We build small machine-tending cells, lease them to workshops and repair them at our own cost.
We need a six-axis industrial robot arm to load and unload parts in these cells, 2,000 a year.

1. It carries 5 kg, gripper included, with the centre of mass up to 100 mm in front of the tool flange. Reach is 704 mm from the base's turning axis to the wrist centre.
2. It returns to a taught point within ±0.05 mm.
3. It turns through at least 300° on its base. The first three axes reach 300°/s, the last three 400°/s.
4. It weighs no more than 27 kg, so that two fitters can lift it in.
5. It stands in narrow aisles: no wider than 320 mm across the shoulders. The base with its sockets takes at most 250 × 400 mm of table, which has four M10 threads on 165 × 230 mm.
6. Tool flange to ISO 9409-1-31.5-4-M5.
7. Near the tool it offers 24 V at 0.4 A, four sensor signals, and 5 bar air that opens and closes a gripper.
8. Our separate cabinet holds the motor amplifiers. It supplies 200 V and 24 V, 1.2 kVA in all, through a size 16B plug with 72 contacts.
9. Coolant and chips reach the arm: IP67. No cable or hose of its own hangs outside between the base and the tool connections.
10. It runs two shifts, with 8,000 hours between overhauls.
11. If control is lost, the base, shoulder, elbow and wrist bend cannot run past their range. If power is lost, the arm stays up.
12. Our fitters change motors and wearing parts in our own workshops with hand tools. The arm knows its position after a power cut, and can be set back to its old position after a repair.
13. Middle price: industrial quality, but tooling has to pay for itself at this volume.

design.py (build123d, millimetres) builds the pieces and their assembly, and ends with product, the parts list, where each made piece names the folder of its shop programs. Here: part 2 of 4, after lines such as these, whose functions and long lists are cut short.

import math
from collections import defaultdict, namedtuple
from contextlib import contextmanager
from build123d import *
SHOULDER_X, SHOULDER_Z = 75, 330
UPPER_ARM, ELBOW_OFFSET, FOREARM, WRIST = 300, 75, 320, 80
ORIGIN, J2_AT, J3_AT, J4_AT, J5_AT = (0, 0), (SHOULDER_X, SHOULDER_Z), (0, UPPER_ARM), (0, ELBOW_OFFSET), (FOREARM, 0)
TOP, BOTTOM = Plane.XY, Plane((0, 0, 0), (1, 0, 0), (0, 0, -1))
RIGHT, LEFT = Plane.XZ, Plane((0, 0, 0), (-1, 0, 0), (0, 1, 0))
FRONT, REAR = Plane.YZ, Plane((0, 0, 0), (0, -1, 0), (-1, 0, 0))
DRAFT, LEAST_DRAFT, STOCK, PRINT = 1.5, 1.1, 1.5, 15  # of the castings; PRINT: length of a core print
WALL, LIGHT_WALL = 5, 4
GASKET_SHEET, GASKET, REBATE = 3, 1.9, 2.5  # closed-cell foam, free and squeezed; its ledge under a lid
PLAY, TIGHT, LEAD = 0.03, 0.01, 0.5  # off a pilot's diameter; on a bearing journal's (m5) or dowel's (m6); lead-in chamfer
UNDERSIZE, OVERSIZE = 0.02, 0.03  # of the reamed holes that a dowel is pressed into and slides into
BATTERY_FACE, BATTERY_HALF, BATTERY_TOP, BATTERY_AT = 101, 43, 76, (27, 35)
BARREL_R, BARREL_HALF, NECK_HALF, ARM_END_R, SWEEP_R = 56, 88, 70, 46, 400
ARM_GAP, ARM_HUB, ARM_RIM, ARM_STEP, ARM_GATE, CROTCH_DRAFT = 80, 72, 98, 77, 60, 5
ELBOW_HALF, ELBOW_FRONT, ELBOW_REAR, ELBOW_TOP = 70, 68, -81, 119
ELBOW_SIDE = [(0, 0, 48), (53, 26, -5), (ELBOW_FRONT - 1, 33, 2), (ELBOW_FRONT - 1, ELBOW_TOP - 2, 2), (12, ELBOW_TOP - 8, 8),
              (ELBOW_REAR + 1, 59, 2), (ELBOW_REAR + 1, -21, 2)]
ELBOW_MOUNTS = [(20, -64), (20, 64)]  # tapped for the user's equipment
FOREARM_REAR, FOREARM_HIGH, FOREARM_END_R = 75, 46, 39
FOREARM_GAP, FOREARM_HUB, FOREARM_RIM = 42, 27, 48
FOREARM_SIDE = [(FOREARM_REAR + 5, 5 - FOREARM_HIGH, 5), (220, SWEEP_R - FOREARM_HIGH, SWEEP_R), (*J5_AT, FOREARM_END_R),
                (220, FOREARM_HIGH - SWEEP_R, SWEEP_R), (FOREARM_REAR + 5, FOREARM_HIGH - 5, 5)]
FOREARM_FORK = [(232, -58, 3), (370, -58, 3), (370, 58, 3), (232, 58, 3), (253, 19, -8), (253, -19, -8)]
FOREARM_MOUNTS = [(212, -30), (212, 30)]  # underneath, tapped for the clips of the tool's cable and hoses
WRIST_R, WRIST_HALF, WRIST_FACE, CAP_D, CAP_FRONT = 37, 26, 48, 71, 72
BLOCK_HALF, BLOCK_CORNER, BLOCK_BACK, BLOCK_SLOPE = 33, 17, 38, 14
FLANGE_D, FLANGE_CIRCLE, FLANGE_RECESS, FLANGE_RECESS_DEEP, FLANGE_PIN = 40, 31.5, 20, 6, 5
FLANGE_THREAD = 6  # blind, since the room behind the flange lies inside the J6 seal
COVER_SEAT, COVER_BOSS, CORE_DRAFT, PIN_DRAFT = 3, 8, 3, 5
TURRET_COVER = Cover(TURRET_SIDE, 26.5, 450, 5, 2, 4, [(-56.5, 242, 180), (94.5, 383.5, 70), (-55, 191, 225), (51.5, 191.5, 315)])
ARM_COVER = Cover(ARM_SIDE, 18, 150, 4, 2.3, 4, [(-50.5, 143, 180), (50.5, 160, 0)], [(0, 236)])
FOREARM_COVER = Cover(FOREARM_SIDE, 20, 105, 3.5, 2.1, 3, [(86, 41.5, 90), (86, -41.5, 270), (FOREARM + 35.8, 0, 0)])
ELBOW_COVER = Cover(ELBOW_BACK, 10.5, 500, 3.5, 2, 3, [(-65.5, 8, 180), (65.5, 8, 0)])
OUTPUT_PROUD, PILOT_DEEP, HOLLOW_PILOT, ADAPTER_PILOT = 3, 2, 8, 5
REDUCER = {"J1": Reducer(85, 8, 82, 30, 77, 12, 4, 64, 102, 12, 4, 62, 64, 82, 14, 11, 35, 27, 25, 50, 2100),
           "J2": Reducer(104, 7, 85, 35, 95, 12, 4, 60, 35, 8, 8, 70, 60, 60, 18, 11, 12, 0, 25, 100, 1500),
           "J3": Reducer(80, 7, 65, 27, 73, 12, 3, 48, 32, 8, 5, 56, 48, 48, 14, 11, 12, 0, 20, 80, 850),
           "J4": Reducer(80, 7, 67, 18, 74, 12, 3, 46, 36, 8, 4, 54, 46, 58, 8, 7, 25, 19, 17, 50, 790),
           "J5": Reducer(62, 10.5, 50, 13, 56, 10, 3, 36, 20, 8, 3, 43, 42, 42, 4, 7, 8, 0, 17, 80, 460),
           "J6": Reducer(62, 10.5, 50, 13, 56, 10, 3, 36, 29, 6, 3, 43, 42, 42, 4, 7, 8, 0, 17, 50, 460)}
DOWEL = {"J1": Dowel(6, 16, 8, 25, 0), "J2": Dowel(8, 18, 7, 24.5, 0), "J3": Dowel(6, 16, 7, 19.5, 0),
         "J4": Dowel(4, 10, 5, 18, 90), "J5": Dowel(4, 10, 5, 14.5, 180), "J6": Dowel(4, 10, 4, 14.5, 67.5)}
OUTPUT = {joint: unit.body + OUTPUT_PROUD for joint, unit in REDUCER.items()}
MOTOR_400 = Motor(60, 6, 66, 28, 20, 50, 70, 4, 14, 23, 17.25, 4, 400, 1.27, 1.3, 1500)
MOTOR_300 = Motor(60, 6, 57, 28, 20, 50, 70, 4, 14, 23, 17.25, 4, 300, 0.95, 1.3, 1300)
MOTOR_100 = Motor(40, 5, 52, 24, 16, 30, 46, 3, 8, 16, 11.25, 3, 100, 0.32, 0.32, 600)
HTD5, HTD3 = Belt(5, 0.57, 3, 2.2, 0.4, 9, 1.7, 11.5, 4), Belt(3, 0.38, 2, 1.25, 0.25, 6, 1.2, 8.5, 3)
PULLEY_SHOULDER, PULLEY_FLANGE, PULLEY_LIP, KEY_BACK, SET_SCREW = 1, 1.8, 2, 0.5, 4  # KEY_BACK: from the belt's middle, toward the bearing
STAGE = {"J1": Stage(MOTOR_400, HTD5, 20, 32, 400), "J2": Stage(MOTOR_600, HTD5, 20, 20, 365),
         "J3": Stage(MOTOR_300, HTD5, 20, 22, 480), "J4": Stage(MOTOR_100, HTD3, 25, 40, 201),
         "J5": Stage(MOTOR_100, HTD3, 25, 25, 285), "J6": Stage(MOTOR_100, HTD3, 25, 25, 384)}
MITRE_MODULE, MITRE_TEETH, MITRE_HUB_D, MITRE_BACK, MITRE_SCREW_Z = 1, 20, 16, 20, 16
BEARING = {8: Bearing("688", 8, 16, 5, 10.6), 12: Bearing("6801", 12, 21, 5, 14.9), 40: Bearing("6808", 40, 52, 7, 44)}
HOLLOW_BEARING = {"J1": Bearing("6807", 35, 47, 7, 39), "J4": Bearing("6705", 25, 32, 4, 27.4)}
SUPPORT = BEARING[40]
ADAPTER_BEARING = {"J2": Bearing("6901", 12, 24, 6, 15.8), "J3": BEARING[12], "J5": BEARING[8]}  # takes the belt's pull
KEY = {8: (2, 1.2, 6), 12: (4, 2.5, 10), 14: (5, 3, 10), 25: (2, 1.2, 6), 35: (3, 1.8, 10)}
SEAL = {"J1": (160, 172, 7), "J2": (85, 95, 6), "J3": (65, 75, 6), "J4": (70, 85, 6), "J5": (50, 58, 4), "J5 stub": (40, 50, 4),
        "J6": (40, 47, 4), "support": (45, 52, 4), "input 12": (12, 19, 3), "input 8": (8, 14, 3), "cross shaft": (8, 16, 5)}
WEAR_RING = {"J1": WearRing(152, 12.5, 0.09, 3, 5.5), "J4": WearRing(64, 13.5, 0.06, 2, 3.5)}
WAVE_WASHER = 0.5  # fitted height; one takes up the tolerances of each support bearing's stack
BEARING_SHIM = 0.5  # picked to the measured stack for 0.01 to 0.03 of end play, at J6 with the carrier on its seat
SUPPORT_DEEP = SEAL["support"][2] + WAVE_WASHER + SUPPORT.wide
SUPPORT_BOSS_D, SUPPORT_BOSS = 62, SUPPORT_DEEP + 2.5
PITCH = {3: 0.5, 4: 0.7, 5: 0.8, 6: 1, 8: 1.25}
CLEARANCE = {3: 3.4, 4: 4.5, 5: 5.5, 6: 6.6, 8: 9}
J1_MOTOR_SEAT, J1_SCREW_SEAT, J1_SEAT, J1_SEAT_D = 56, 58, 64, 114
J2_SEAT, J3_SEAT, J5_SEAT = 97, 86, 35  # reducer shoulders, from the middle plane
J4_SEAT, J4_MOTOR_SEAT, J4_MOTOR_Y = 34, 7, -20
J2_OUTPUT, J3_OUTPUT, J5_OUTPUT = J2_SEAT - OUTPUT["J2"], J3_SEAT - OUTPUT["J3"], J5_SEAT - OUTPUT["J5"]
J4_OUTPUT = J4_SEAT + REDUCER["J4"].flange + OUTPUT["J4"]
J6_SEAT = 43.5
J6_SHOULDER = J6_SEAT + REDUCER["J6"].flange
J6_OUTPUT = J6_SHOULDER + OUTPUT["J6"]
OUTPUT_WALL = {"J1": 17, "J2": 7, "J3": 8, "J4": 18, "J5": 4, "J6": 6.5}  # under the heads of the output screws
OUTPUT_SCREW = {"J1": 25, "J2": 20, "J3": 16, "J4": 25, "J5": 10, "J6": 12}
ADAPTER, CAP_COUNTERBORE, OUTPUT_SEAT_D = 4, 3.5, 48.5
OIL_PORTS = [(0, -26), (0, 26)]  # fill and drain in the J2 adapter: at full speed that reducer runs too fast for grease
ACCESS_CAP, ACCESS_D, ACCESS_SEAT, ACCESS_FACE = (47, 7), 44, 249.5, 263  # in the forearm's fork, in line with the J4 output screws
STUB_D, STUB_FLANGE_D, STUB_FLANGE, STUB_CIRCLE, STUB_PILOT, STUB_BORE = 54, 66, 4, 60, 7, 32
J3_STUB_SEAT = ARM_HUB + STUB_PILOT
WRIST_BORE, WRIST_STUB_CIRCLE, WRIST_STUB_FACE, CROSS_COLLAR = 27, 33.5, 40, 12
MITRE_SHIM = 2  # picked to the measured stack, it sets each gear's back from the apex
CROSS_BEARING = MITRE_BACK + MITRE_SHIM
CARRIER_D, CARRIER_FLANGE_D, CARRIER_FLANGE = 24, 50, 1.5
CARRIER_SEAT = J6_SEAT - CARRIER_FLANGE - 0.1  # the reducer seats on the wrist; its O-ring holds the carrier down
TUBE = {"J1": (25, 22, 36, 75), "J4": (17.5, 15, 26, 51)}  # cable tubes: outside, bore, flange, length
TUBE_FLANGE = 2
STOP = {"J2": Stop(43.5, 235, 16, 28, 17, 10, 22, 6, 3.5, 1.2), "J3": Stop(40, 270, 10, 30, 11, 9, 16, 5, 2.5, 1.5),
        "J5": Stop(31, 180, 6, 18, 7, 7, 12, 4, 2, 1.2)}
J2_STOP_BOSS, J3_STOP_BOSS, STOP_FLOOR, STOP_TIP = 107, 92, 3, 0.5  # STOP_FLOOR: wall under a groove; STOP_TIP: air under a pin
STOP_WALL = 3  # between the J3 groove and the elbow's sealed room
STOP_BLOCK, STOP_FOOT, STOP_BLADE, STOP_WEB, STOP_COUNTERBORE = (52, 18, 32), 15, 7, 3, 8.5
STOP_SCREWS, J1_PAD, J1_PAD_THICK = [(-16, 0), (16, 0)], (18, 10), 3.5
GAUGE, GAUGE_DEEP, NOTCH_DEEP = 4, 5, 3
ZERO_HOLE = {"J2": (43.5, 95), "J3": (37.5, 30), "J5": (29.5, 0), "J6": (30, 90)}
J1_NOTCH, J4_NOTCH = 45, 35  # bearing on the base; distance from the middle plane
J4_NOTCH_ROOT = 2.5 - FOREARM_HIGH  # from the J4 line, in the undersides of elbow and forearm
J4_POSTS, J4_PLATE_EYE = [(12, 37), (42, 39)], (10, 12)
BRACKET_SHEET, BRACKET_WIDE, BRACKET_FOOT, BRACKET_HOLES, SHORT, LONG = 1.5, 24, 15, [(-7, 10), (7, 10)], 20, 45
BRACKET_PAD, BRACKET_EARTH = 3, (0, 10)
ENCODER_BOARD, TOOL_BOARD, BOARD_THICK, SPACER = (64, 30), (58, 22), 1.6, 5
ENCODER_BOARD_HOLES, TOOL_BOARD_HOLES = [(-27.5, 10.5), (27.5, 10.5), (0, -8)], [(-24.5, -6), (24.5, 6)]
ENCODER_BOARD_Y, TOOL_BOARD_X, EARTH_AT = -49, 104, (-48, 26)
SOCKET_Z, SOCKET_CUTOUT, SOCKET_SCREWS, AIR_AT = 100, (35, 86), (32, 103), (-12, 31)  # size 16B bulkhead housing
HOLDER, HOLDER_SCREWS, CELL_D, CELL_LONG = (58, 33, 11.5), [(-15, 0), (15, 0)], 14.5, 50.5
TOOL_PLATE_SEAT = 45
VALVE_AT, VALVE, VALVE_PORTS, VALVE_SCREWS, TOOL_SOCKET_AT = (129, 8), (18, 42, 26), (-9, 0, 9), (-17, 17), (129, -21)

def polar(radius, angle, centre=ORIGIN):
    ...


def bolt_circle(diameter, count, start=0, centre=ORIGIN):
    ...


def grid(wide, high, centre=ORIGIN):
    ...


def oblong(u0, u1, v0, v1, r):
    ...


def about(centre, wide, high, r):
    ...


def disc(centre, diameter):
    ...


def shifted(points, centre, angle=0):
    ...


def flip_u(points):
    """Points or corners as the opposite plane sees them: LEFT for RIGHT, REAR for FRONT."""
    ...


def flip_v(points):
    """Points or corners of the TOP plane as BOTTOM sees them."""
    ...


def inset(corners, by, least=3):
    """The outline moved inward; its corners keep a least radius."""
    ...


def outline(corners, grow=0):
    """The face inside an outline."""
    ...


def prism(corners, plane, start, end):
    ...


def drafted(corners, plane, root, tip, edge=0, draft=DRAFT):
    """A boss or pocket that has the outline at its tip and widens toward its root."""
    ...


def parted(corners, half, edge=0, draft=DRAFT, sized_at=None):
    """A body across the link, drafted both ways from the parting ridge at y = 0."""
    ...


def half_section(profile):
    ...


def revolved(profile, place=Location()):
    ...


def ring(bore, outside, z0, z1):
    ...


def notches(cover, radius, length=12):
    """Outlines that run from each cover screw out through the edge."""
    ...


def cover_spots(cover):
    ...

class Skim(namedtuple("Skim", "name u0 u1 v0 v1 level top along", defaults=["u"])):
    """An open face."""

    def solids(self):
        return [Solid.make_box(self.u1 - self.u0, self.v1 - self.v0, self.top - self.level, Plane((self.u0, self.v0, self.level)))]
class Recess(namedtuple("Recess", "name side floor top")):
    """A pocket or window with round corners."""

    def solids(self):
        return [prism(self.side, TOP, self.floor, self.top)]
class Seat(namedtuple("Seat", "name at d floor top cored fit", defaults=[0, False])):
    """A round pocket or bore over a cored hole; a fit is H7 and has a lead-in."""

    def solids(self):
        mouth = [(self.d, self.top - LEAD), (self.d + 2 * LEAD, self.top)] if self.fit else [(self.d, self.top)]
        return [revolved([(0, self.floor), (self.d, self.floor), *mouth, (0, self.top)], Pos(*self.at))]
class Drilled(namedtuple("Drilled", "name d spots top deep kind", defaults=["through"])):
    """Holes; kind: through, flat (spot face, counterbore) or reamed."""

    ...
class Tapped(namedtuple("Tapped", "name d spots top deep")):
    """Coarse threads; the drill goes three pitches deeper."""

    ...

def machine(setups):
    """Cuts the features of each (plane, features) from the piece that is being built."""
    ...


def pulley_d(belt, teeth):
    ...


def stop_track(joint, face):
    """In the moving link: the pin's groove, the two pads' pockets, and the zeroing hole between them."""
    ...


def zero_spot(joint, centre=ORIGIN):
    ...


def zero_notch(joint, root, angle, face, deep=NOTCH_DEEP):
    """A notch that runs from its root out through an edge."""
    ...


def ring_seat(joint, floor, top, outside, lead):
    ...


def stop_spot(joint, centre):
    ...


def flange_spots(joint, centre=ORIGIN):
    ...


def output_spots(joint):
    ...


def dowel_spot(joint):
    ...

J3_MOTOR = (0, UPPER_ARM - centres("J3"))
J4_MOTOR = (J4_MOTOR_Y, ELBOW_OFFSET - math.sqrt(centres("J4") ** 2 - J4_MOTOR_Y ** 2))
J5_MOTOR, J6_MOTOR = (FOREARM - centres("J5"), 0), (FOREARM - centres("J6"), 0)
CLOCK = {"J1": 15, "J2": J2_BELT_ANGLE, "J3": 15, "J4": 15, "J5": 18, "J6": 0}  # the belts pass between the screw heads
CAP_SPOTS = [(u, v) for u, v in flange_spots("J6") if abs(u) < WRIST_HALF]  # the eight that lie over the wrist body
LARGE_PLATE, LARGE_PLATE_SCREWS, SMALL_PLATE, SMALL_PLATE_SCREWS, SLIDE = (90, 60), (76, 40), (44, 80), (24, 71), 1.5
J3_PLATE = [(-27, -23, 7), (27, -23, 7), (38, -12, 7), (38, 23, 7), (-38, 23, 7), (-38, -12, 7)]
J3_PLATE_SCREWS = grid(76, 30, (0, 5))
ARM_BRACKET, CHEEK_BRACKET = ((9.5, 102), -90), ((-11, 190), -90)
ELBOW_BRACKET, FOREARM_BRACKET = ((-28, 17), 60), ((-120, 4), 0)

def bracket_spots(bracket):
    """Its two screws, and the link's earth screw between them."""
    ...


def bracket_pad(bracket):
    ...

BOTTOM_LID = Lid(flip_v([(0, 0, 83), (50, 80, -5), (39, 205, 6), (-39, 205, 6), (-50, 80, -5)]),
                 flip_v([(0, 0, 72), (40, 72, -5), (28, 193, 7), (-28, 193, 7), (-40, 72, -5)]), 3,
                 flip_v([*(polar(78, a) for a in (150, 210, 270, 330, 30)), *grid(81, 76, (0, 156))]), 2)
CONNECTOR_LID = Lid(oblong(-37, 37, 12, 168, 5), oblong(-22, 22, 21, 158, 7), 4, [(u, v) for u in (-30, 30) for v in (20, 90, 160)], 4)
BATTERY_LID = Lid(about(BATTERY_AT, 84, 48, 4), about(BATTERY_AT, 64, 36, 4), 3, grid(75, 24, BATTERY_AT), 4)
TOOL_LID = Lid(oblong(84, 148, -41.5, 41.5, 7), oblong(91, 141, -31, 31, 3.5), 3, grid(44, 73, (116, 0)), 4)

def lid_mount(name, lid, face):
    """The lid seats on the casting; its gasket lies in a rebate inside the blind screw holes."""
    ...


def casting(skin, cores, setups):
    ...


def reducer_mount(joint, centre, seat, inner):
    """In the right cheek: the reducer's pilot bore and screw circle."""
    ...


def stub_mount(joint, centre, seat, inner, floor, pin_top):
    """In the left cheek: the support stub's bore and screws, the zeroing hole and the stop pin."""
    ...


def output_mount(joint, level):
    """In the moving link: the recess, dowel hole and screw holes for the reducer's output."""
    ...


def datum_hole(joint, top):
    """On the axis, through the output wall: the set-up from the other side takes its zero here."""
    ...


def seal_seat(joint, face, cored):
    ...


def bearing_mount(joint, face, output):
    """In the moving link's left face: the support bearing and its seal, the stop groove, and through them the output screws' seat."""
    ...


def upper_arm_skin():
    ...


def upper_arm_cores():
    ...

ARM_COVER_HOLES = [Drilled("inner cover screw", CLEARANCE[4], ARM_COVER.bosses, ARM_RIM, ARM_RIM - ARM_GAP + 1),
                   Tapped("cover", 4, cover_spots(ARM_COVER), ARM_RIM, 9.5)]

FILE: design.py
UPPER_ARM_CUTS = [
    (LEFT, [Skim("cover face", -60, 60, ARM_STEP - 4, 350, ARM_RIM, ARM_RIM + STOCK, "v"),
            Seat("J3 stub face", J3_AT, STUB_FLANGE_D + 1, J3_STUB_SEAT, J3_STOP_BOSS, 49),
            *(Recess("bracket seat", inset(bracket_pad(b), -1), J3_SEAT + BRACKET_PAD, J3_SEAT + BRACKET_PAD + STOCK)
              for b in (ARM_BRACKET, CHEEK_BRACKET)),
            *stub_mount("J3", J3_AT, J3_STUB_SEAT, ARM_HUB, ARM_GAP + LIGHT_WALL, J3_STOP_BOSS),
            *bearing_mount("J2", BARREL_HALF, J2_OUTPUT),
            datum_hole("J2", OUTPUT_WALL["J2"] - J2_OUTPUT),
            Tapped("brackets", 3, bracket_spots(ARM_BRACKET) + bracket_spots(CHEEK_BRACKET)[:2], J3_SEAT + BRACKET_PAD, 5.5),
            *ARM_COVER_HOLES]),
    (RIGHT, [Skim("cover face", -60, 60, ARM_STEP - 4, 350, ARM_RIM, ARM_RIM + STOCK, "v"),
             Seat("J3 reducer face", J3_AT, REDUCER["J3"].flange_d + 2, J3_SEAT, J3_SEAT + STOCK, 60),
             Recess("motor plate seat", [(u, v + J3_MOTOR[1], r + 1.2) for u, v, r in J3_PLATE], J3_SEAT, ARM_RIM),
             *reducer_mount("J3", J3_AT, J3_SEAT, ARM_HUB),
             seal_seat("J2", BARREL_HALF, 89),
             *output_mount("J2", J2_OUTPUT),
             Tapped("motor plate", 4, shifted(J3_PLATE_SCREWS, J3_MOTOR), J3_SEAT, 8.5),
             *ARM_COVER_HOLES]),
    (FRONT, [Skim("gate", -25, 25, ARM_GATE - 25, ARM_GATE + 25, BARREL_R + 2.3, BARREL_R + 7)])]


def make_upper_arm():
    return casting(upper_arm_skin(), upper_arm_cores(), UPPER_ARM_CUTS)


# ---------------------------------------------------------------- elbow housing
def elbow_skin():
    with BuildPart() as skin:
        add(parted(ELBOW_SIDE, ELBOW_HALF, 1.5))
        add(drafted(disc(ORIGIN, REDUCER["J3"].body_d + 4), RIGHT, ELBOW_HALF + 1, J3_OUTPUT + PILOT_DEEP, 1.5), mode=Mode.SUBTRACT)
    return skin.part


def elbow_prints():
    nose = [(0, J4_SEAT - 10), (50, J4_SEAT - 10), (50, J4_SEAT + STOCK), (77, J4_SEAT + STOCK), (77, ELBOW_FRONT + PRINT), (0, ELBOW_FRONT + 25)]
    return [parted(oblong(ELBOW_REAR - 20, ELBOW_REAR + 12, -17, 55, 3), ELBOW_HALF - WALL, 2, LEAST_DRAFT),
            revolved(nose, FRONT.location * Pos(*J4_AT)),
            drafted(disc(ORIGIN, 45), LEFT, 55, ELBOW_HALF + PRINT)]


def elbow_cores():
    stop = STOP["J3"]
    groove_boss = 2 * (stop.radius + STOP_WALL) + stop.wide
    with BuildPart() as room:
        add(parted(inset(ELBOW_SIDE, 4.5, 4), ELBOW_HALF - LIGHT_WALL, 3))
        add(prism(disc(J4_AT, 90), FRONT, J4_SEAT - HOLLOW_PILOT, ELBOW_FRONT), mode=Mode.SUBTRACT)  # J4 nose
        add(drafted(disc(ORIGIN, 78), RIGHT, ELBOW_HALF, J3_OUTPUT - OUTPUT_WALL["J3"] - STOCK, 3), mode=Mode.SUBTRACT)
        add(drafted(disc(ORIGIN, groove_boss), LEFT, ELBOW_HALF, ELBOW_HALF - stop.deep - STOP_FLOOR), mode=Mode.SUBTRACT)
        add(drafted(disc(ORIGIN, SUPPORT_BOSS_D), LEFT, ELBOW_HALF, ELBOW_HALF - SUPPORT_BOSS), mode=Mode.SUBTRACT)
        add(prism([(*polar(out, 300), 8) for out in (38, 53)], LEFT, -ELBOW_HALF, ELBOW_HALF), mode=Mode.SUBTRACT)  # rib that feeds the left hub
        for post in J4_POSTS:
            add(drafted(disc(post, 12), FRONT, 66, J4_MOTOR_SEAT + MOTOR_100.plate - STOCK), mode=Mode.SUBTRACT)
        for x, y in ELBOW_MOUNTS:
            add(prism(disc((x, y), 12), TOP, ELBOW_TOP - 15, ELBOW_TOP), mode=Mode.SUBTRACT)
        add(elbow_prints())
        for spot in cover_spots(ELBOW_COVER):
            add(prism(disc(spot, 10), REAR, -ELBOW_REAR - 13, 1 - ELBOW_REAR), mode=Mode.SUBTRACT)
    return [room.part]


J4_POST_FACE = J4_MOTOR_SEAT + MOTOR_100.plate
ELBOW_CUTS = [
    (RIGHT, [seal_seat("J3", ELBOW_HALF, 69), *output_mount("J3", J3_OUTPUT), datum_hole("J3", J3_OUTPUT)]),
    (LEFT, bearing_mount("J3", ELBOW_HALF, J3_OUTPUT)),
    (FRONT, [Skim("front face", -75, 75, 25, 125, ELBOW_FRONT, ELBOW_FRONT + 4),
             Seat("J4 seal bore", J4_AT, SEAL["J4"][1], ELBOW_FRONT - SEAL["J4"][2], ELBOW_FRONT, 77, True),
             Seat("J4 reducer face", J4_AT, REDUCER["J4"].flange_d + 0.6, J4_SEAT, ELBOW_FRONT - SEAL["J4"][2], 50),
             Seat("J4 reducer pilot", J4_AT, REDUCER["J4"].pilot_d, J4_SEAT - HOLLOW_PILOT - 1, J4_SEAT, 50, True),
             zero_notch("J4", (J4_NOTCH, ELBOW_OFFSET + J4_NOTCH_ROOT), 270, ELBOW_FRONT),
             Tapped("J4 reducer", 3, flange_spots("J4", J4_AT), J4_SEAT, 10.5)]),
    (REAR, [Skim("cover face", -75, 75, -30, 70, -ELBOW_REAR, 4 - ELBOW_REAR),
            Drilled("post faces", 16, flip_u(J4_POSTS), 2 - J4_POST_FACE, 2, "flat"),
            Tapped("motor plate", 4, flip_u(J4_POSTS), -J4_POST_FACE, 9.5),
            Tapped("cover", 3, cover_spots(ELBOW_COVER), -ELBOW_REAR, 7.5)]),
    (TOP, [Drilled("mount seats", 13, ELBOW_MOUNTS, ELBOW_TOP + 1, 2.5, "flat"),
           Tapped("mounts", 4, ELBOW_MOUNTS, ELBOW_TOP - 1.5, 8)])]


def make_elbow_housing():
    return casting(elbow_skin(), elbow_cores(), ELBOW_CUTS)


# ---------------------------------------------------------------- forearm
NECK_END, FOREARM_INSIDE = J4_OUTPUT - PILOT_DEEP, J4_OUTPUT + OUTPUT_WALL["J4"]
NECK_SHOULDER = NECK_END + WEAR_RING["J4"].long
J5_BEARING = FOREARM_HUB + SEAL["J5 stub"][2]
J5_SEAL_AIR = 0.5  # the stub's seal is pressed this far past the bearing's shoulder, clear of the turning inner ring


def forearm_skin():
    with BuildPart() as skin:
        add(parted(FOREARM_SIDE, FOREARM_RIM + STOCK, sized_at=FOREARM_RIM))
        neck = WEAR_RING["J4"].bore + 2 * STOCK
        add(revolved([(0, NECK_END - 3), (neck, NECK_END - 1), (neck, FOREARM_REAR + 2), (0, FOREARM_REAR + 2)], FRONT.location))
        right, left = disc(J5_AT, REDUCER["J5"].flange_d - 2 * STOCK), disc(J5_AT, 61) + disc((FOREARM - 38, 0), 24)
        for side, floor, pocket in ((1, J5_SEAT, right), (-1, J5_BEARING + SUPPORT.wide, left)):
            add(drafted(pocket, RIGHT, side * (FOREARM_RIM + 2), side * (floor + STOCK), 1.5), mode=Mode.SUBTRACT)
    return skin.part


def forearm_fork():
    with BuildPart() as fork:
        add(parted(FOREARM_FORK, FOREARM_GAP, 1.5))
        for side in (1, -1):
            root = side * (FOREARM_GAP + 1)
            add(drafted(disc(J5_AT, 2 * FOREARM_END_R - 1.5), RIGHT, root, side * FOREARM_HUB), mode=Mode.SUBTRACT)
            add(drafted(oblong(245, FOREARM, -18, 18, 3), RIGHT, root, side * 36), mode=Mode.SUBTRACT)  # rib
    return fork.part


def forearm_prints():
    tip = FOREARM_RIM + PRINT
    return [drafted(oblong(FOREARM_INSIDE + 2, 240, -31, 31, 5), RIGHT, 30, tip),
            drafted(flip_u([(100, -26, 5), (235, -26, 5), (235, 26, 5), (146, 26, 5), (136, 13, -5), (100, 3, 5)]), LEFT, 30, tip),
            forearm_fork(),
            drafted(disc(J5_AT, REDUCER["J5"].body_d - 5), RIGHT, FOREARM_HUB - 1, tip),
            drafted(flip_u(disc(J5_AT, 42)), LEFT, FOREARM_HUB - 1, tip)]


def forearm_cores():
    inner, prints = FOREARM_HIGH - LIGHT_WALL, forearm_prints()
    with BuildPart() as room:
        add(parted(oblong(FOREARM_REAR + LIGHT_WALL, 270, -inner, inner, 4), FOREARM_GAP - 1, 3))
        add(parted(inset(FOREARM_FORK, -LIGHT_WALL), FOREARM_GAP), mode=Mode.SUBTRACT)
        add(prism(disc(ORIGIN, 46), FRONT, FOREARM_REAR, FOREARM_INSIDE + STOCK), mode=Mode.SUBTRACT)  # screw pad
        add(prism(oblong(70, 150, -50, 50, 3), BOTTOM, TOOL_PLATE_SEAT - 8.5, TOOL_PLATE_SEAT), mode=Mode.SUBTRACT)
        for spot in cover_spots(FOREARM_COVER)[:2]:
            for side in (1, -1):
                add(prism(disc(spot, 10), RIGHT, side * 36, side * FOREARM_RIM), mode=Mode.SUBTRACT)
        for spot in FOREARM_MOUNTS:
            add(prism(disc(spot, 11), BOTTOM, FOREARM_HIGH - 12, FOREARM_HIGH), mode=Mode.SUBTRACT)
        add(revolved(ring(ACCESS_D - 4, ACCESS_CAP[0] + 8, ACCESS_SEAT - 2.5, ACCESS_FACE), FRONT.location), mode=Mode.SUBTRACT)
        add(prints[:2])
    return [room.part, prints[2] + prints[3:]]


FOREARM_CUTS = [
    (RIGHT, [Skim("cover face", 70, 364, -50, 50, FOREARM_RIM, FOREARM_RIM + STOCK),
             Seat("J5 reducer face", J5_AT, REDUCER["J5"].flange_d + 0.5, J5_SEAT, FOREARM_RIM, 45),
             Recess("J4 output screw seat", oblong(FOREARM_INSIDE, FOREARM_INSIDE + 22, -31, 31, 9), -25, FOREARM_RIM),
             *reducer_mount("J5", J5_AT, J5_SEAT, FOREARM_HUB),
             Tapped("motor plate", 3, grid(*SMALL_PLATE_SCREWS, J5_MOTOR), FOREARM_RIM, 8),
             Tapped("cover", 3, cover_spots(FOREARM_COVER), FOREARM_RIM, 7.5)]),
    (LEFT, [Skim("cover face", -364, -70, -50, 50, FOREARM_RIM, FOREARM_RIM + STOCK),
            Seat("J5 hub", (-FOREARM, 0), 64.5, J5_BEARING + SUPPORT.wide, FOREARM_RIM, 42),
            Seat("J5 bearing", (-FOREARM, 0), SUPPORT.d, J5_BEARING, J5_BEARING + SUPPORT.wide, 42, True),
            Seat("J5 seal bore", (-FOREARM, 0), SEAL["J5 stub"][1], FOREARM_HUB - 1.5, J5_BEARING, 42, True),
            Drilled("J5 stop pin way", 8, stop_spot("J5", J5_AT), FOREARM_RIM, 10, "flat"),
            Drilled("J5 stop pin", STOP["J5"].pin - UNDERSIZE, stop_spot("J5", J5_AT), J5_BEARING + SUPPORT.wide, 12, "reamed"),
            Drilled("J5 zeroing hole", GAUGE, zero_spot("J5", J5_AT), J5_BEARING + SUPPORT.wide, 12, "reamed"),
            Tapped("motor plate and bracket", 3, flip_u(grid(*SMALL_PLATE_SCREWS, J6_MOTOR)) + bracket_spots(FOREARM_BRACKET), FOREARM_RIM, 8),
            Tapped("cover", 3, flip_u(cover_spots(FOREARM_COVER)), FOREARM_RIM, 7.5)]),
    (REAR, [Skim("neck end", -50, 50, -50, 50, -NECK_END, 4 - NECK_END),
            ring_seat("J4", -NECK_SHOULDER, 1 - NECK_END, SEAL["J4"][1], -NECK_END),
            zero_notch("J4", (-J4_NOTCH, J4_NOTCH_ROOT), 270, -NECK_SHOULDER, 7),
            *output_mount("J4", -J4_OUTPUT),
            Drilled("cable way", 20, [ORIGIN], -J4_OUTPUT, OUTPUT_WALL["J4"] + 2)]),
    (BOTTOM, [Recess("tool plate seat", inset(TOOL_LID.side, -0.5), TOOL_PLATE_SEAT, FOREARM_HIGH + 2),
              Recess("tool plate window", TOOL_LID.opening, TOOL_PLATE_SEAT - 9.5, TOOL_PLATE_SEAT),
              *lid_mount("tool plate", TOOL_LID, TOOL_PLATE_SEAT),
              Drilled("mount seats", 10, FOREARM_MOUNTS, FOREARM_HIGH + 1, 1.5, "flat"),
              Tapped("mounts", 4, FOREARM_MOUNTS, FOREARM_HIGH - 0.5, 6.5)]),
    (FRONT, [Drilled("access cap seat", ACCESS_CAP[0], [ORIGIN], ACCESS_FACE, ACCESS_FACE - ACCESS_SEAT, "flat"),
             Drilled("access hole", ACCESS_D, [ORIGIN], ACCESS_SEAT, 4, "flat")])]


def make_forearm():
    return casting(forearm_skin(), forearm_cores(), FOREARM_CUTS)


# ---------------------------------------------------------------- wrist body
def block_section(x, half):
    """Across the neck; its top and bottom are drafted from the parting ridge."""
    flat = half * (1 - BLOCK_CORNER / BLOCK_HALF)
    side = [(flat, -half), (half, -flat), (half, flat), (flat, half), (0, half + flat * math.tan(math.radians(DRAFT)))]
    return Face(Wire.make_polygon([(x, way * y, way * z) for way in (1, -1) for y, z in side]))


def wrist_skin():
    rows = [(BLOCK_BACK - BLOCK_SLOPE, BLOCK_HALF - BLOCK_SLOPE), (BLOCK_BACK, BLOCK_HALF), (WRIST_FACE + 4, BLOCK_HALF)]
    with BuildPart() as skin:
        loft([block_section(*row) for row in rows], ruled=True)
        add(parted(oblong(0, WRIST_FACE + STOCK, -50, 50, 3), BLOCK_HALF + 1), mode=Mode.INTERSECT)
        add(parted(disc(ORIGIN, 2 * WRIST_R), WRIST_HALF + STOCK))
    return skin.part


def wrist_prints():
    return [drafted(disc(ORIGIN, WRIST_BORE - 6), LEFT, 0, WRIST_HALF + PRINT, draft=LEAST_DRAFT),
            revolved([(0, 0), (CARRIER_D - 4, 0), (CARRIER_D - 4, WRIST_FACE + PRINT), (0, WRIST_FACE + 20)], FRONT.location)]


def wrist_cores():
    with BuildPart() as core:
        add(parted([(0, 0, WRIST_R - 6), (30, -9, 4), (30, 9, 4)], J5_OUTPUT - OUTPUT_WALL["J5"] - STOCK, 3))  # gear room
        add(wrist_prints())
    return [core.part]


WRIST_CUTS = [
    (RIGHT, [Seat("side face", ORIGIN, 2 * FOREARM_END_R + 2, WRIST_HALF, BLOCK_HALF + 1),
             seal_seat("J5", WRIST_HALF, 0),
             Seat("J5 reducer room", ORIGIN, REDUCER["J5"].body_d + 2, J5_OUTPUT + PILOT_DEEP, WRIST_HALF - SEAL["J5"][2]),
             *output_mount("J5", J5_OUTPUT),
             datum_hole("J5", J5_OUTPUT)]),
    (LEFT, [Seat("side face", ORIGIN, 2 * FOREARM_END_R + 2, WRIST_HALF, BLOCK_HALF + 1, 21),
            Seat("stub pilot", ORIGIN, WRIST_BORE, OUTPUT_WALL["J5"] - J5_OUTPUT, WRIST_HALF, 21, True),
            *stop_track("J5", WRIST_HALF),
            Tapped("stub", 3, bolt_circle(WRIST_STUB_CIRCLE, 4, 45), WRIST_HALF, 7)]),
    (FRONT, [Skim("front face", -50, 50, -50, 50, WRIST_FACE, WRIST_FACE + 4),
             Seat("J6 reducer pilot", ORIGIN, REDUCER["J6"].flange_d, J6_SEAT, WRIST_FACE, 20, True),
             Seat("carrier flange", ORIGIN, CARRIER_FLANGE_D + 0.5, CARRIER_SEAT, J6_SEAT, 20),
             Seat("carrier pilot", ORIGIN, CARRIER_D, 5, CARRIER_SEAT, 20, True),
             Tapped("J6 reducer", 3, CAP_SPOTS, J6_SEAT, 6.5)])]


def make_wrist_body():
    return casting(wrist_skin(), wrist_cores(), WRIST_CUTS)


# ---------------------------------------------------------------- die-cast covers and their gaskets
def crown(cover, wall):
    """The curved face of a cover: a cylinder, which on the upper arm ends in a ball at the elbow."""
    radius, depth = cover.crown - wall, cover.high - cover.crown
    with BuildPart() as form:
        if cover is ARM_COVER:
            with BuildSketch(Plane((0, 0, depth), (0, 1, 0), (-1, 0, 0))):
                with BuildLine():
                    Polyline((UPPER_ARM + radius, 0), (0, 0), (0, radius), (UPPER_ARM, radius))
                    CenterArc((UPPER_ARM, 0), radius, 0, 90)
                make_face()
            revolve(axis=Axis((0, 0, depth), (0, 1, 0)))
        else:
            along = (0, 1, 0) if cover is ELBOW_COVER else (1, 0, 0)
            with BuildSketch(Plane((0, SHOULDER_Z - 15 if cover is TURRET_COVER else 0, depth), (0, 0, -1), along)):
                Circle(radius)
            extrude(amount=400, both=True)
    return form.part


def cover_body(cover, wall=0):
    """A cover as one solid; with a wall, the room inside it."""
    top, draft = cover.high + 1, CORE_DRAFT if wall else DRAFT
    with BuildPart() as body:
        add(drafted(inset(cover.side, wall + top * math.tan(math.radians(draft)), 1.5), TOP, 0, top, draft=draft))
        add(crown(cover, wall), mode=Mode.INTERSECT)
        walls = [face for face in body.faces() if abs(face.normal_at().Z) < 0.1]
        roof = [edge for face in body.faces() if face.normal_at().Z > 0.5 for edge in face.edges()]
        fillet([edge for face in walls for edge in face.edges() if edge in roof], cover.edge - wall)
        for notch in notches(cover, cover.screw + 0.5 + wall):
            add(drafted(notch, TOP, top, -1 if wall else COVER_SEAT, draft=draft), mode=Mode.SUBTRACT)
    return body.part


def cover_holes(cover):
    return [drafted(disc(spot, CLEARANCE[cover.screw]), TOP, -GASKET, COVER_SEAT, draft=PIN_DRAFT) for spot in cover_spots(cover)]


def cover_feet(cover):
    """A foot round the outer side of each screw takes its load and sets the gasket's squeeze"""
    foot = drafted(oblong(-0.7, cover.screw - 0.1, 0.3 - cover.screw, cover.screw - 0.3, 1), TOP, 0, -GASKET, draft=PIN_DRAFT)
    return [Pos(u, v) * Rot(0, 0, way) * foot for u, v, way in cover.screws]


def cover_bosses(cover):
    return [drafted(disc(spot, COVER_BOSS), TOP, cover.high - 1, -GASKET, draft=CORE_DRAFT) for spot in cover.bosses]


def cover_threads(cover):
    return [Tapped("bosses", cover.screw, [spot], GASKET, 8) for spot in flip_v(cover.bosses)]


def cast_cover(cover, mirrored=False):
    with BuildPart() as piece:
        add(cover_body(cover))
        add(cover_body(cover, cover.wall), mode=Mode.SUBTRACT)
        add(cover_feet(cover) + cover_bosses(cover))
        add(cover_holes(cover), mode=Mode.SUBTRACT)
        machine([(BOTTOM, cover_threads(cover))])
        if mirrored:
            mirror(about=Plane.YZ, mode=Mode.REPLACE)
    return piece.part


def cover_gasket(cover):
    """A band under the cover's rim that passes inside each screw."""
    with BuildPart() as gasket:
        with BuildSketch():
            add(outline(cover.side))
            add(outline(inset(cover.side, 4.5)), mode=Mode.SUBTRACT)
            add([outline(ear) for ear in notches(cover, cover.screw + 4)])
            add(outline(cover.side, -0.3), mode=Mode.INTERSECT)
            add([outline(notch) for notch in notches(cover, CLEARANCE[cover.screw] / 2)], mode=Mode.SUBTRACT)
            for u, v, way in cover.screws:
                with Locations(Pos(u, v) * Rot(0, 0, way)):
                    add(outline(oblong(-1, 12, -cover.screw, cover.screw, 1)), mode=Mode.SUBTRACT)
        extrude(amount=GASKET_SHEET)
    return gasket.part


def make_right_turret_cover():
    return cast_cover(TURRET_COVER)


def make_left_turret_cover():
    return cast_cover(TURRET_COVER, mirrored=True)


def make_arm_cover():
    return cast_cover(ARM_COVER)


def make_forearm_cover():
    return cast_cover(FOREARM_COVER)


def make_elbow_cover():
    return cast_cover(ELBOW_COVER)


def make_turret_gasket():
    return cover_gasket(TURRET_COVER)


def make_arm_gasket():
    return cover_gasket(ARM_COVER)


def make_forearm_gasket():
    return cover_gasket(FOREARM_COVER)


def make_elbow_gasket():
    return cover_gasket(ELBOW_COVER)


# ---------------------------------------------------------------- turned pieces
# Half sections run from the bore's lower end outward, up and back in. Drive pieces lie in their reducer's frame.
def turned(profile, setups=()):
    with BuildPart() as piece:
        revolve(half_section(profile), Axis.Z)
        machine(setups)
    return piece.part


def wave_rear(joint):
    return (PILOT_DEEP if REDUCER[joint].bore else ADAPTER_PILOT) - REDUCER[joint].flange


def adapter_profile(joint):
    """Closes the reducer and carries the input shaft's outer bearing and its seal."""
    unit, bearing = REDUCER[joint], ADAPTER_BEARING[joint]
    face, top, seal = -unit.flange, wave_rear(joint), SEAL[f"input {unit.shaft}"][1]
    return [(seal, face - ADAPTER, 0.3), (unit.flange_d, face - ADAPTER, LEAD), (unit.flange_d, face), (unit.pilot_d - PLAY, face),
            (unit.pilot_d - PLAY, top, LEAD), (bearing.d, top, 0.3), (bearing.d, top - bearing.wide), (seal, top - bearing.wide)]


def adapter_cuts(joint):
    unit = REDUCER[joint]
    outer = unit.flange + ADAPTER
    cuts = [Drilled("screw circle", CLEARANCE[unit.screw], bolt_circle(unit.circle, unit.count), outer, ADAPTER)]
    if joint == "J2":
        cuts.append(Tapped("oil ports", 4, OIL_PORTS, outer, ADAPTER + ADAPTER_PILOT + 2 * PITCH[4]))
    if joint == "J5":
        notch = polar(FOREARM_COVER.screws[-1][0] - FOREARM, -CLOCK[joint])
        cuts.append(Seat("room for the cover's notch", notch, 15, unit.flange - 0.5, outer))
    return [(BOTTOM, cuts)]

PULLEY_Z = {"J1": J1_MOTOR_SEAT - MOTOR_400.belt - J1_SEAT - REDUCER["J1"].flange, "J2": -MOTOR_400.belt, "J3": -MOTOR_300.belt,
            "J4": J4_MOTOR_SEAT + MOTOR_100.belt - J4_SEAT - REDUCER["J4"].flange, "J5": J5_SEAT - FOREARM_RIM - MOTOR_100.belt,
            "J6": MITRE_SCREW_Z - J6_SHOULDER}
MITRE_TOE = 8
SHAFT_END = {joint: z - STAGE[joint].belt.long / 2 for joint, z in PULLEY_Z.items()} | {"J6": MITRE_TOE - J6_SHOULDER}
CROSS_PULLEY_Y = FOREARM_RIM + MOTOR_100.belt
CROSS_OUTER_BEARING = CROSS_BEARING + BEARING[8].wide + CROSS_COLLAR
CIRCLIP_Y = CROSS_OUTER_BEARING + BEARING[8].wide + BEARING_SHIM
CROSS_SEAL = CIRCLIP_Y + 2.5 + SEAL["cross shaft"][2]


def collared_shaft(bearing, end, collar, shoulder, tip):
    """Two ground journals with a collar between them."""
    journal, collar_d = bearing.bore + TIGHT, bearing.inner_d - 0.4
    return [(0, end), (journal, end, 2 * LEAD), (journal, collar), (collar_d, collar), (collar_d, shoulder), (journal, shoulder),
            (journal, tip, LEAD), (0, tip)]


def shaft_profile(joint):
    unit, bearing = REDUCER[joint], BEARING[REDUCER[joint].shaft]
    return collared_shaft(bearing, SHAFT_END[joint], wave_rear(joint) + unit.wave, unit.cup, unit.cup + bearing.wide - 0.2)


def seal_track(joint):
    face = -REDUCER[joint].flange
    return face - ADAPTER - 0.5, face


def keyseat(shaft, middle):
    wide, deep, long = KEY[shaft]
    return Recess("keyseat", [(0, middle + way * (long - wide) / 2, wide / 2 - TIGHT) for way in (-1, 1)], shaft / 2 - deep, shaft / 2 + 0.2)


def wave_key(joint):
    return wave_rear(joint) + REDUCER[joint].wave / 2


def shaft_cuts(joint):
    return [(FRONT, [keyseat(REDUCER[joint].shaft, z) for z in (PULLEY_Z[joint] + KEY_BACK, wave_key(joint))])]


def keyway_top(shaft):
    wide, deep, _ = KEY[shaft]
    return shaft / 2 - deep + wide + 0.2


def cut_keyway(shaft):
    """Through the hub that is being built, toward +x."""
    wide = KEY[shaft][0]
    add(Solid.make_box(keyway_top(shaft), wide, 60, Plane((0, -wide / 2, -30))), mode=Mode.SUBTRACT)


def wear_ring_profile(joint, stock=0):
    """z = 0 is the end that enters the seal; stock: what is ground off bore and track."""
    size, track = WEAR_RING[joint], SEAL[joint][0]
    bore, outside = size.bore - 2 * stock, track + 2 * stock
    return [(bore, 0), (track - 2 * size.rise, 0), (outside, size.lead * (1 + stock / size.rise)), (outside, size.long, 0.3 + stock),
            (bore, size.long, LEAD + stock)]


CROSS_SHAFT = collared_shaft(BEARING[8], MITRE_TOE, CROSS_OUTER_BEARING - CROSS_COLLAR, CROSS_OUTER_BEARING, CROSS_PULLEY_Y + HTD3.long / 2)
CROSS_SHAFT_CUTS = [(FRONT, [keyseat(8, MITRE_SCREW_Z + KEY_BACK), keyseat(8, CROSS_PULLEY_Y - KEY_BACK)])]

J6_BEARING = CROSS_BEARING - J6_SHOULDER
SLEEVE = wave_rear("J6") - J6_BEARING - BEARING[8].wide
BEARING_SLEEVE, SHIM_RING = (ring(8.1, 10.4, 0, long) for long in (SLEEVE, MITRE_SHIM))
J6_REAR = -REDUCER["J6"].flange
CARRIER = [(13.5, J6_BEARING - 1), (CARRIER_D - PLAY, J6_BEARING - 1, LEAD), (CARRIER_D - PLAY, J6_REAR - CARRIER_FLANGE),
           (CARRIER_FLANGE_D, J6_REAR - CARRIER_FLANGE), (CARRIER_FLANGE_D, J6_REAR), (REDUCER["J6"].pilot_d - PLAY, J6_REAR),
           (REDUCER["J6"].pilot_d - PLAY, wave_rear("J6"), LEAD), (16, wave_rear("J6"), LEAD), (16, J6_BEARING), (13.5, J6_BEARING)]

STUB_SEAL = -STUB_PILOT - 2
STUB_BEARING = STUB_SEAL - SUPPORT_DEEP
STUB_SHOULDER = STUB_BEARING + SUPPORT.wide + WAVE_WASHER
SUPPORT_STUB = [(STUB_BORE, STUB_BEARING - 0.5, 1.5), (SUPPORT.bore, STUB_BEARING - 0.5, LEAD), (SUPPORT.bore, STUB_SHOULDER),
                (SEAL["support"][0], STUB_SHOULDER, LEAD), (SEAL["support"][0], -STUB_PILOT), (STUB_D - PLAY, -STUB_PILOT, LEAD),
                (STUB_D - PLAY, 0), (STUB_FLANGE_D, 0), (STUB_FLANGE_D, STUB_FLANGE, LEAD), (STUB_BORE, STUB_FLANGE, 3)]
SUPPORT_STUB_CUTS = [(TOP, [Drilled("screws", 3.4, bolt_circle(STUB_CIRCLE, 4, 45), STUB_FLANGE, STUB_FLANGE)])]

WRIST_STUB_LIP = J5_BEARING + SUPPORT.wide + WAVE_WASHER
WRIST_STUB = [(13.5, CROSS_BEARING - 1), (WRIST_BORE - PLAY, CROSS_BEARING - 1, LEAD), (WRIST_BORE - PLAY, WRIST_HALF),
              (SUPPORT.bore, WRIST_HALF, LEAD), (SUPPORT.bore, WRIST_STUB_LIP), (44, WRIST_STUB_LIP), (44, WRIST_STUB_FACE),
              (22, WRIST_STUB_FACE), (22, CROSS_SEAL, LEAD), (16, CROSS_SEAL, LEAD), (16, CROSS_BEARING), (13.5, CROSS_BEARING)]
CIRCLIP_GROOVE = (16.8, CIRCLIP_Y, 1.1)  # DIN 472 for a 16 mm bore
WRIST_STUB_CUTS = [(TOP, [Drilled("screws", 3.4, bolt_circle(WRIST_STUB_CIRCLE, 4, 45), WRIST_STUB_FACE, WRIST_STUB_FACE - WRIST_HALF)])]

CAP_TOP, CAP_SKIRT = CAP_FRONT - J6_SHOULDER, WRIST_FACE + 0.4 - J6_SHOULDER
WRIST_CAP = [(REDUCER["J6"].flange_d, CAP_SKIRT, LEAD), (CAP_D, CAP_SKIRT, LEAD), (CAP_D, CAP_TOP, 2), (SEAL["J6"][1], CAP_TOP, 0.3),
             (SEAL["J6"][1], REDUCER["J6"].body + 0.5), (REDUCER["J6"].body_d + 0.6, REDUCER["J6"].body + 0.5),
             (REDUCER["J6"].body_d + 0.6, 0), (REDUCER["J6"].flange_d, 0)]
WRIST_CAP_CUTS = [(TOP, [Drilled("counterbores", 6, CAP_SPOTS, CAP_TOP, CAP_COUNTERBORE, "flat"),
                         Drilled("screws", 3.4, CAP_SPOTS, CAP_TOP - CAP_COUNTERBORE, CAP_TOP - CAP_COUNTERBORE),
                         Drilled("zeroing hole", GAUGE, [polar(*ZERO_HOLE["J6"])], CAP_TOP, GAUGE_DEEP, "reamed")])]

FLANGE_TOP = WRIST - J6_OUTPUT
TOOL_FLANGE = [(0, 0), (REDUCER["J6"].out_d, 0), (REDUCER["J6"].out_d, -PILOT_DEEP, 0.3), (FLANGE_D, -PILOT_DEEP, LEAD),
               (FLANGE_D, FLANGE_TOP, LEAD), (FLANGE_RECESS, FLANGE_TOP, LEAD), (FLANGE_RECESS, FLANGE_TOP - FLANGE_RECESS_DEEP),
               (0, FLANGE_TOP - FLANGE_RECESS_DEEP)]
TOOL_FLANGE_CUTS = [(TOP, [Drilled("counterbores", 6, output_spots("J6"), FLANGE_TOP, FLANGE_TOP - OUTPUT_WALL["J6"], "flat"),
                           Drilled("output screws", 3.4, output_spots("J6"), OUTPUT_WALL["J6"], OUTPUT_WALL["J6"]),
                           Drilled("tool pin", FLANGE_PIN, [(0, FLANGE_CIRCLE / 2)], FLANGE_TOP, 6, "reamed"),
                           Tapped("tool screws", 5, bolt_circle(FLANGE_CIRCLE, 4, 45), FLANGE_TOP, FLANGE_THREAD)]),
                    (BOTTOM, [Drilled("output dowel", DOWEL["J6"].d + OVERSIZE, flip_v(dowel_spot("J6")), 0, DOWEL["J6"].proud + 1, "reamed")])]


def tube_profile(joint):
    outside, bore, flange, long = TUBE[joint]
    return [(bore, -long, LEAD), (outside, -long, 0.3), (outside, -TUBE_FLANGE), (flange, -TUBE_FLANGE), (flange, 0), (bore, 0, 1.5)]


def pulley_profile(belt, teeth, bore):
    d = pulley_d(belt, teeth)
    lip, back = round(d + 2 * PULLEY_LIP), PULLEY_SHOULDER - PULLEY_FLANGE
    return [(bore, back, 0.3), (lip, back), (lip, PULLEY_SHOULDER), (d, PULLEY_SHOULDER), (d, belt.long), (bore, belt.long, 0.3)]


def groove_side(belt, teeth):
    """A round root between the rounded tips of two teeth."""
    radius, half = pulley_d(belt, teeth) / 2, belt.groove / 2
    tips = radius - belt.tip + PLAY
    angle = math.degrees(math.asin((half + belt.tip + PLAY) / tips))
    flank = [(*polar(tips, -angle), -belt.tip), (*polar(radius + 0.15, -angle - 0.2), 0.1)]
    return [(radius - belt.deep + half, 0, half), *flank, *flip_v(flank)]


def set_screw_angles(teeth):
    """One screw bears on the key, the other on the shaft about a quarter turn on; each lies in a groove."""
    return 0, 360 / teeth * (teeth // 4)


def pulley(belt, teeth, bore):
    """Keyed, with one flange; the two pulleys of a belt face opposite ways."""
    radius = pulley_d(belt, teeth) / 2
    with BuildPart() as piece:
        revolve(half_section(pulley_profile(belt, teeth, bore)), Axis.Z)
        with BuildSketch(Plane.XY.offset(PULLEY_SHOULDER)):
            add([Rot(0, 0, 360 * k / teeth) * outline(groove_side(belt, teeth)) for k in range(teeth)])
        extrude(amount=belt.long, mode=Mode.SUBTRACT)
        cut_keyway(bore)
        for angle in set_screw_angles(teeth):
            with BuildSketch(FRONT.rotated((0, 0, angle))):
                with Locations((0, belt.long / 2)):
                    Circle(belt.screw / 2)
            extrude(amount=radius + 1, mode=Mode.SUBTRACT)
    return piece.part


def make_j2_adapter():
    return turned(adapter_profile("J2"), adapter_cuts("J2"))


def make_j3_adapter():
    return turned(adapter_profile("J3"), adapter_cuts("J3"))


def make_j5_adapter():
    return turned(adapter_profile("J5"), adapter_cuts("J5"))


def make_j2_input_shaft():
    return turned(shaft_profile("J2"), shaft_cuts("J2"))


def make_j3_input_shaft():
    return turned(shaft_profile("J3"), shaft_cuts("J3"))


def make_j5_input_shaft():
    return turned(shaft_profile("J5"), shaft_cuts("J5"))


def make_j6_input_shaft():
    return turned(shaft_profile("J6"), shaft_cuts("J6"))


def make_cross_shaft():
    return turned(CROSS_SHAFT, CROSS_SHAFT_CUTS)


def make_bearing_sleeve():
    return turned(BEARING_SLEEVE)


def make_j6_bearing_carrier():
    return turned(CARRIER)


def make_support_stub():
    return turned(SUPPORT_STUB, SUPPORT_STUB_CUTS)


def make_wrist_stub():
    groove_d, level, wide = CIRCLIP_GROOVE
    with BuildPart() as piece:
        revolve(half_section(WRIST_STUB), Axis.Z)
        revolve(half_section(ring(0, groove_d, level, level + wide)), Axis.Z, mode=Mode.SUBTRACT)
        machine(WRIST_STUB_CUTS)
    return piece.part


def make_wrist_cap():
    return turned(WRIST_CAP, WRIST_CAP_CUTS)


def make_tool_flange():
    return turned(TOOL_FLANGE, TOOL_FLANGE_CUTS)


def make_j1_wear_ring():
    return turned(wear_ring_profile("J1"))


def make_j4_wear_ring():
    return turned(wear_ring_profile("J4"))


def make_j1_cable_tube():
    return turned(tube_profile("J1"))


def make_j4_cable_tube():
    return turned(tube_profile("J4"))


def make_motor_pulley_5m():
    return pulley(HTD5, STAGE["J2"].driver, MOTOR_400.shaft)


def make_input_pulley_5m():
    return pulley(HTD5, STAGE["J2"].driven, REDUCER["J2"].shaft)


def make_j3_pulley_5m():
    return pulley(HTD5, STAGE["J3"].driven, REDUCER["J3"].shaft)


def make_j1_pulley_5m():
    return pulley(HTD5, STAGE["J1"].driven, REDUCER["J1"].shaft)


def make_wrist_pulley_3m():
    return pulley(HTD3, STAGE["J5"].driver, MOTOR_100.shaft)


def make_j4_pulley_3m():
    return pulley(HTD3, STAGE["J4"].driven, REDUCER["J4"].shaft)


# ---------------------------------------------------------------- J1 stop block
STOP_BLOCK_CUTS = [(TOP, [*(Skim(name, *sorted((side * thick / 2, side * reach)), -10, 10, level, STOP_BLOCK[2], "v") for side in (-1, 1)
                            for name, thick, reach, level in (("foot", STOP_BLADE, 28, STOP_FOOT), ("web", STOP_WEB, 19, STOP_BLOCK[2] - J1_PAD[1]))),
                          Drilled("counterbores", 14, STOP_SCREWS, STOP_FOOT, STOP_COUNTERBORE, "flat"),
                          Drilled("screws", CLEARANCE[8], STOP_SCREWS, STOP_FOOT - STOP_COUNTERBORE, STOP_FOOT - STOP_COUNTERBORE)])]


def make_j1_stop_block():
    with BuildPart() as piece:
        Box(*STOP_BLOCK, align=(Align.CENTER, Align.CENTER, Align.MIN))
        machine(STOP_BLOCK_CUTS)
    return piece.part


# ---------------------------------------------------------------- sheet pieces and boards
def plate(side, thick, holes=(), cutouts=()):
    """holes: (diameter, places); cutouts: outlines."""
    with BuildPart() as piece:
        with BuildSketch():
            add(outline(side))
            for diameter, spots in holes:
                with Locations(*spots):
                    Circle(diameter / 2, mode=Mode.SUBTRACT)
            for cutout in cutouts:
                add(outline(cutout), mode=Mode.SUBTRACT)
        extrude(amount=thick)
    return piece.part


def motor_spots(motor, centre=ORIGIN):
    return bolt_circle(motor.circle, 4, 45, centre)


def motor_plate(motor, side, taps, screw, spots, slide_angle, centre=ORIGIN, slide=SLIDE):
    """The plate slides in its slots to tension the belt."""
    holes = [(motor.pilot_d + 0.3, [centre]), *taps]
    slots = [[(*polar(way * slide, slide_angle, spot), CLEARANCE[screw] / 2) for way in (-1, 1)] for spot in spots]
    return plate(side, motor.plate, holes, slots)


def lid_plate(lid, holes=(), cutouts=()):
    return plate(lid.side, lid.thick, [(CLEARANCE[lid.screw], lid.spots), *holes], cutouts)


def lid_gasket(lid):
    return plate(inset(lid.opening, 0.1 - REBATE), GASKET_SHEET, cutouts=[inset(lid.opening, 0.8, 2)])


TOOL_BOARD_SPOTS = flip_v(shifted(TOOL_BOARD_HOLES, (TOOL_BOARD_X, 0), 90))
VALVE_PORT_SPOTS, VALVE_SCREW_SPOTS = (shifted([(0, v) for v in row], VALVE_AT) for row in (VALVE_PORTS, VALVE_SCREWS))
LARGE_PLATE_TAPS, SMALL_PLATE_TAPS = ([(motor.screw, motor_spots(motor))] for motor in (MOTOR_400, MOTOR_100))
J4_PLATE_TAPS = [(3, motor_spots(MOTOR_100, J4_MOTOR) + flip_u(bracket_spots(ELBOW_BRACKET)))]
CONNECTOR_TAPS = [(4, grid(*SOCKET_SCREWS, (0, SOCKET_Z))), (8, [AIR_AT])]
BATTERY_TAPS = [(3, shifted(HOLDER_SCREWS, BATTERY_AT))]
TOOL_TAPS = [(3, TOOL_BOARD_SPOTS + VALVE_SCREW_SPOTS), (5, VALVE_PORT_SPOTS), (12, [TOOL_SOCKET_AT])]
FINE_PITCH = {8: 0.75, 12: 1}  # of the air inlet and the tool socket


def make_motor_plate():
    return motor_plate(MOTOR_400, about(ORIGIN, *LARGE_PLATE, 7), LARGE_PLATE_TAPS, 4, grid(*LARGE_PLATE_SCREWS), 0)


def make_j3_motor_plate():
    return motor_plate(MOTOR_300, J3_PLATE, LARGE_PLATE_TAPS, 4, J3_PLATE_SCREWS, 90)


def make_j4_motor_plate():
    """Long slots let its pulley into the hanging belt; a spring balance in the eye sets the tension."""
    return motor_plate(MOTOR_100, oblong(-42, 50, 5, 49, 4), [*J4_PLATE_TAPS, (5, [J4_PLATE_EYE])], 4, J4_POSTS, 70, J4_MOTOR, 2 * SLIDE)


def make_wrist_motor_plate():
    return motor_plate(MOTOR_100, about(ORIGIN, *SMALL_PLATE, 4), SMALL_PLATE_TAPS, 3, grid(*SMALL_PLATE_SCREWS), 0)


def make_bottom_plate():
    return lid_plate(BOTTOM_LID)


def make_connector_plate():
    return lid_plate(CONNECTOR_LID, CONNECTOR_TAPS, [about((0, SOCKET_Z), *SOCKET_CUTOUT, 2)])


def make_battery_lid():
    return lid_plate(BATTERY_LID, BATTERY_TAPS)


def make_tool_plate():
    return lid_plate(TOOL_LID, TOOL_TAPS)


def make_bottom_gasket():
    return lid_gasket(BOTTOM_LID)


def make_connector_gasket():
    return lid_gasket(CONNECTOR_LID)


def make_battery_gasket():
    return lid_gasket(BATTERY_LID)


def make_tool_plate_gasket():
    return lid_gasket(TOOL_LID)


TIE_SLOT, TIE_BAR = (8, 3), 5


def cable_bracket(high):
    """An angle whose slot leaves a bar for a cable tie."""
    t = BRACKET_SHEET
    with BuildPart() as piece:
        with BuildSketch(Plane.YZ) as angle:
            Polygon((0, 0), (BRACKET_FOOT, 0), (BRACKET_FOOT, t), (t, t), (t, high), (0, high), align=None)
            fillet(angle.vertices().sort_by_distance((0, 0, 0))[0], 2 * t)
            fillet(angle.vertices().sort_by_distance((t, t, 0))[0], t)
        extrude(amount=BRACKET_WIDE / 2, both=True)
        with BuildSketch():
            with Locations(*BRACKET_HOLES, BRACKET_EARTH):
                Circle(CLEARANCE[3] / 2)
        with BuildSketch(Plane.XZ):
            with Locations((0, high - TIE_BAR - TIE_SLOT[1] / 2)):
                SlotOverall(*TIE_SLOT)
        extrude(amount=t, both=True, mode=Mode.SUBTRACT)
    return piece.part


def make_short_cable_bracket():
    return cable_bracket(SHORT)


def make_long_cable_bracket():
    return cable_bracket(LONG)


def make_encoder_supply_board():
    return plate(about(ORIGIN, *ENCODER_BOARD, 2), BOARD_THICK, [(3.2, ENCODER_BOARD_HOLES)])


def make_tool_board():
    return plate(about(ORIGIN, *TOOL_BOARD, 2), BOARD_THICK, [(3.2, TOOL_BOARD_HOLES)])


# ---------------------------------------------------------------- bought units
O_RING, O_RING_GROOVE, RACE, RACE_WIDE, FLEXSPLINE = 1.5, 1.15, 2.5, 9, 0.6
BRIM_TOP = OUTPUT["J1"] - PILOT_DEEP
BRIM_UNDER = BRIM_TOP - OUTPUT_WALL["J1"]
HAT_RACE_TOP, HAT_THREAD = BRIM_UNDER + RACE_WIDE, 7


def raceway(diameter, top):
    """The crossed roller bearing's vee."""
    middle = top - RACE_WIDE / 2
    return [(diameter, middle - RACE), (diameter + 2 * RACE, middle), (diameter, middle + RACE)]


def output_thread(joint):
    return OUTPUT_SCREW[joint] - OUTPUT_WALL[joint] + 0.8


def race_step(unit, play, level):
    """From the cup out to the wide race of a hollow unit."""
    return [(unit.cup_d + play, level), (unit.race_d + play, level)] if unit.race_d > unit.cup_d else []


def reducer_housing(joint):
    """Circular spline and outer bearing ring; in the hat unit, the inner ring."""
    unit = REDUCER[joint]
    rear, bore, pilot, floor = -unit.flange, unit.cup_d + PLAY, unit.pilot_d, wave_rear(joint)
    if unit.bore:
        bearing, end = HOLLOW_BEARING[joint], rear - HOLLOW_PILOT
        back = [(bore, floor), (bearing.d, floor), (bearing.d, floor - bearing.wide), (bearing.d - 3, floor - bearing.wide),
                (bearing.d - 3, end), (pilot - PLAY, end, LEAD), (pilot - PLAY, rear)]
    else:
        groove = rear + O_RING_GROOVE
        back = [(bore, floor + 0.5), (pilot, floor + 0.5), (pilot, rear), (pilot + 2, rear), (pilot + 2, groove), (pilot + 6, groove), (pilot + 6, rear)]
    back += [(unit.flange_d - PLAY, rear, 0.3), (unit.flange_d - PLAY, 0, 0.3), (unit.body_d - PLAY, 0)]
    if joint == "J1":
        profile = [*back, *raceway(unit.race_d - PLAY, HAT_RACE_TOP), (unit.race_d - PLAY, HAT_RACE_TOP), (bore, HAT_RACE_TOP)]
        return turned(profile, [(BOTTOM, [Drilled("threads", unit.screw, bolt_circle(unit.circle, unit.count), unit.flange, HAT_THREAD)])])
    seal_lead = 2 if joint in ("J2", "J3") else 1
    profile = [*back, (unit.body_d - PLAY, unit.body, seal_lead), (unit.race_d + PLAY, unit.body), *raceway(unit.race_d + PLAY, unit.body)[::-1],
               *race_step(unit, PLAY, unit.body - RACE_WIDE - 0.5)[::-1]]
    return turned(profile, [(TOP, [Drilled("screw circle", CLEARANCE[unit.screw], bolt_circle(unit.circle, unit.count), 0, unit.flange)])])
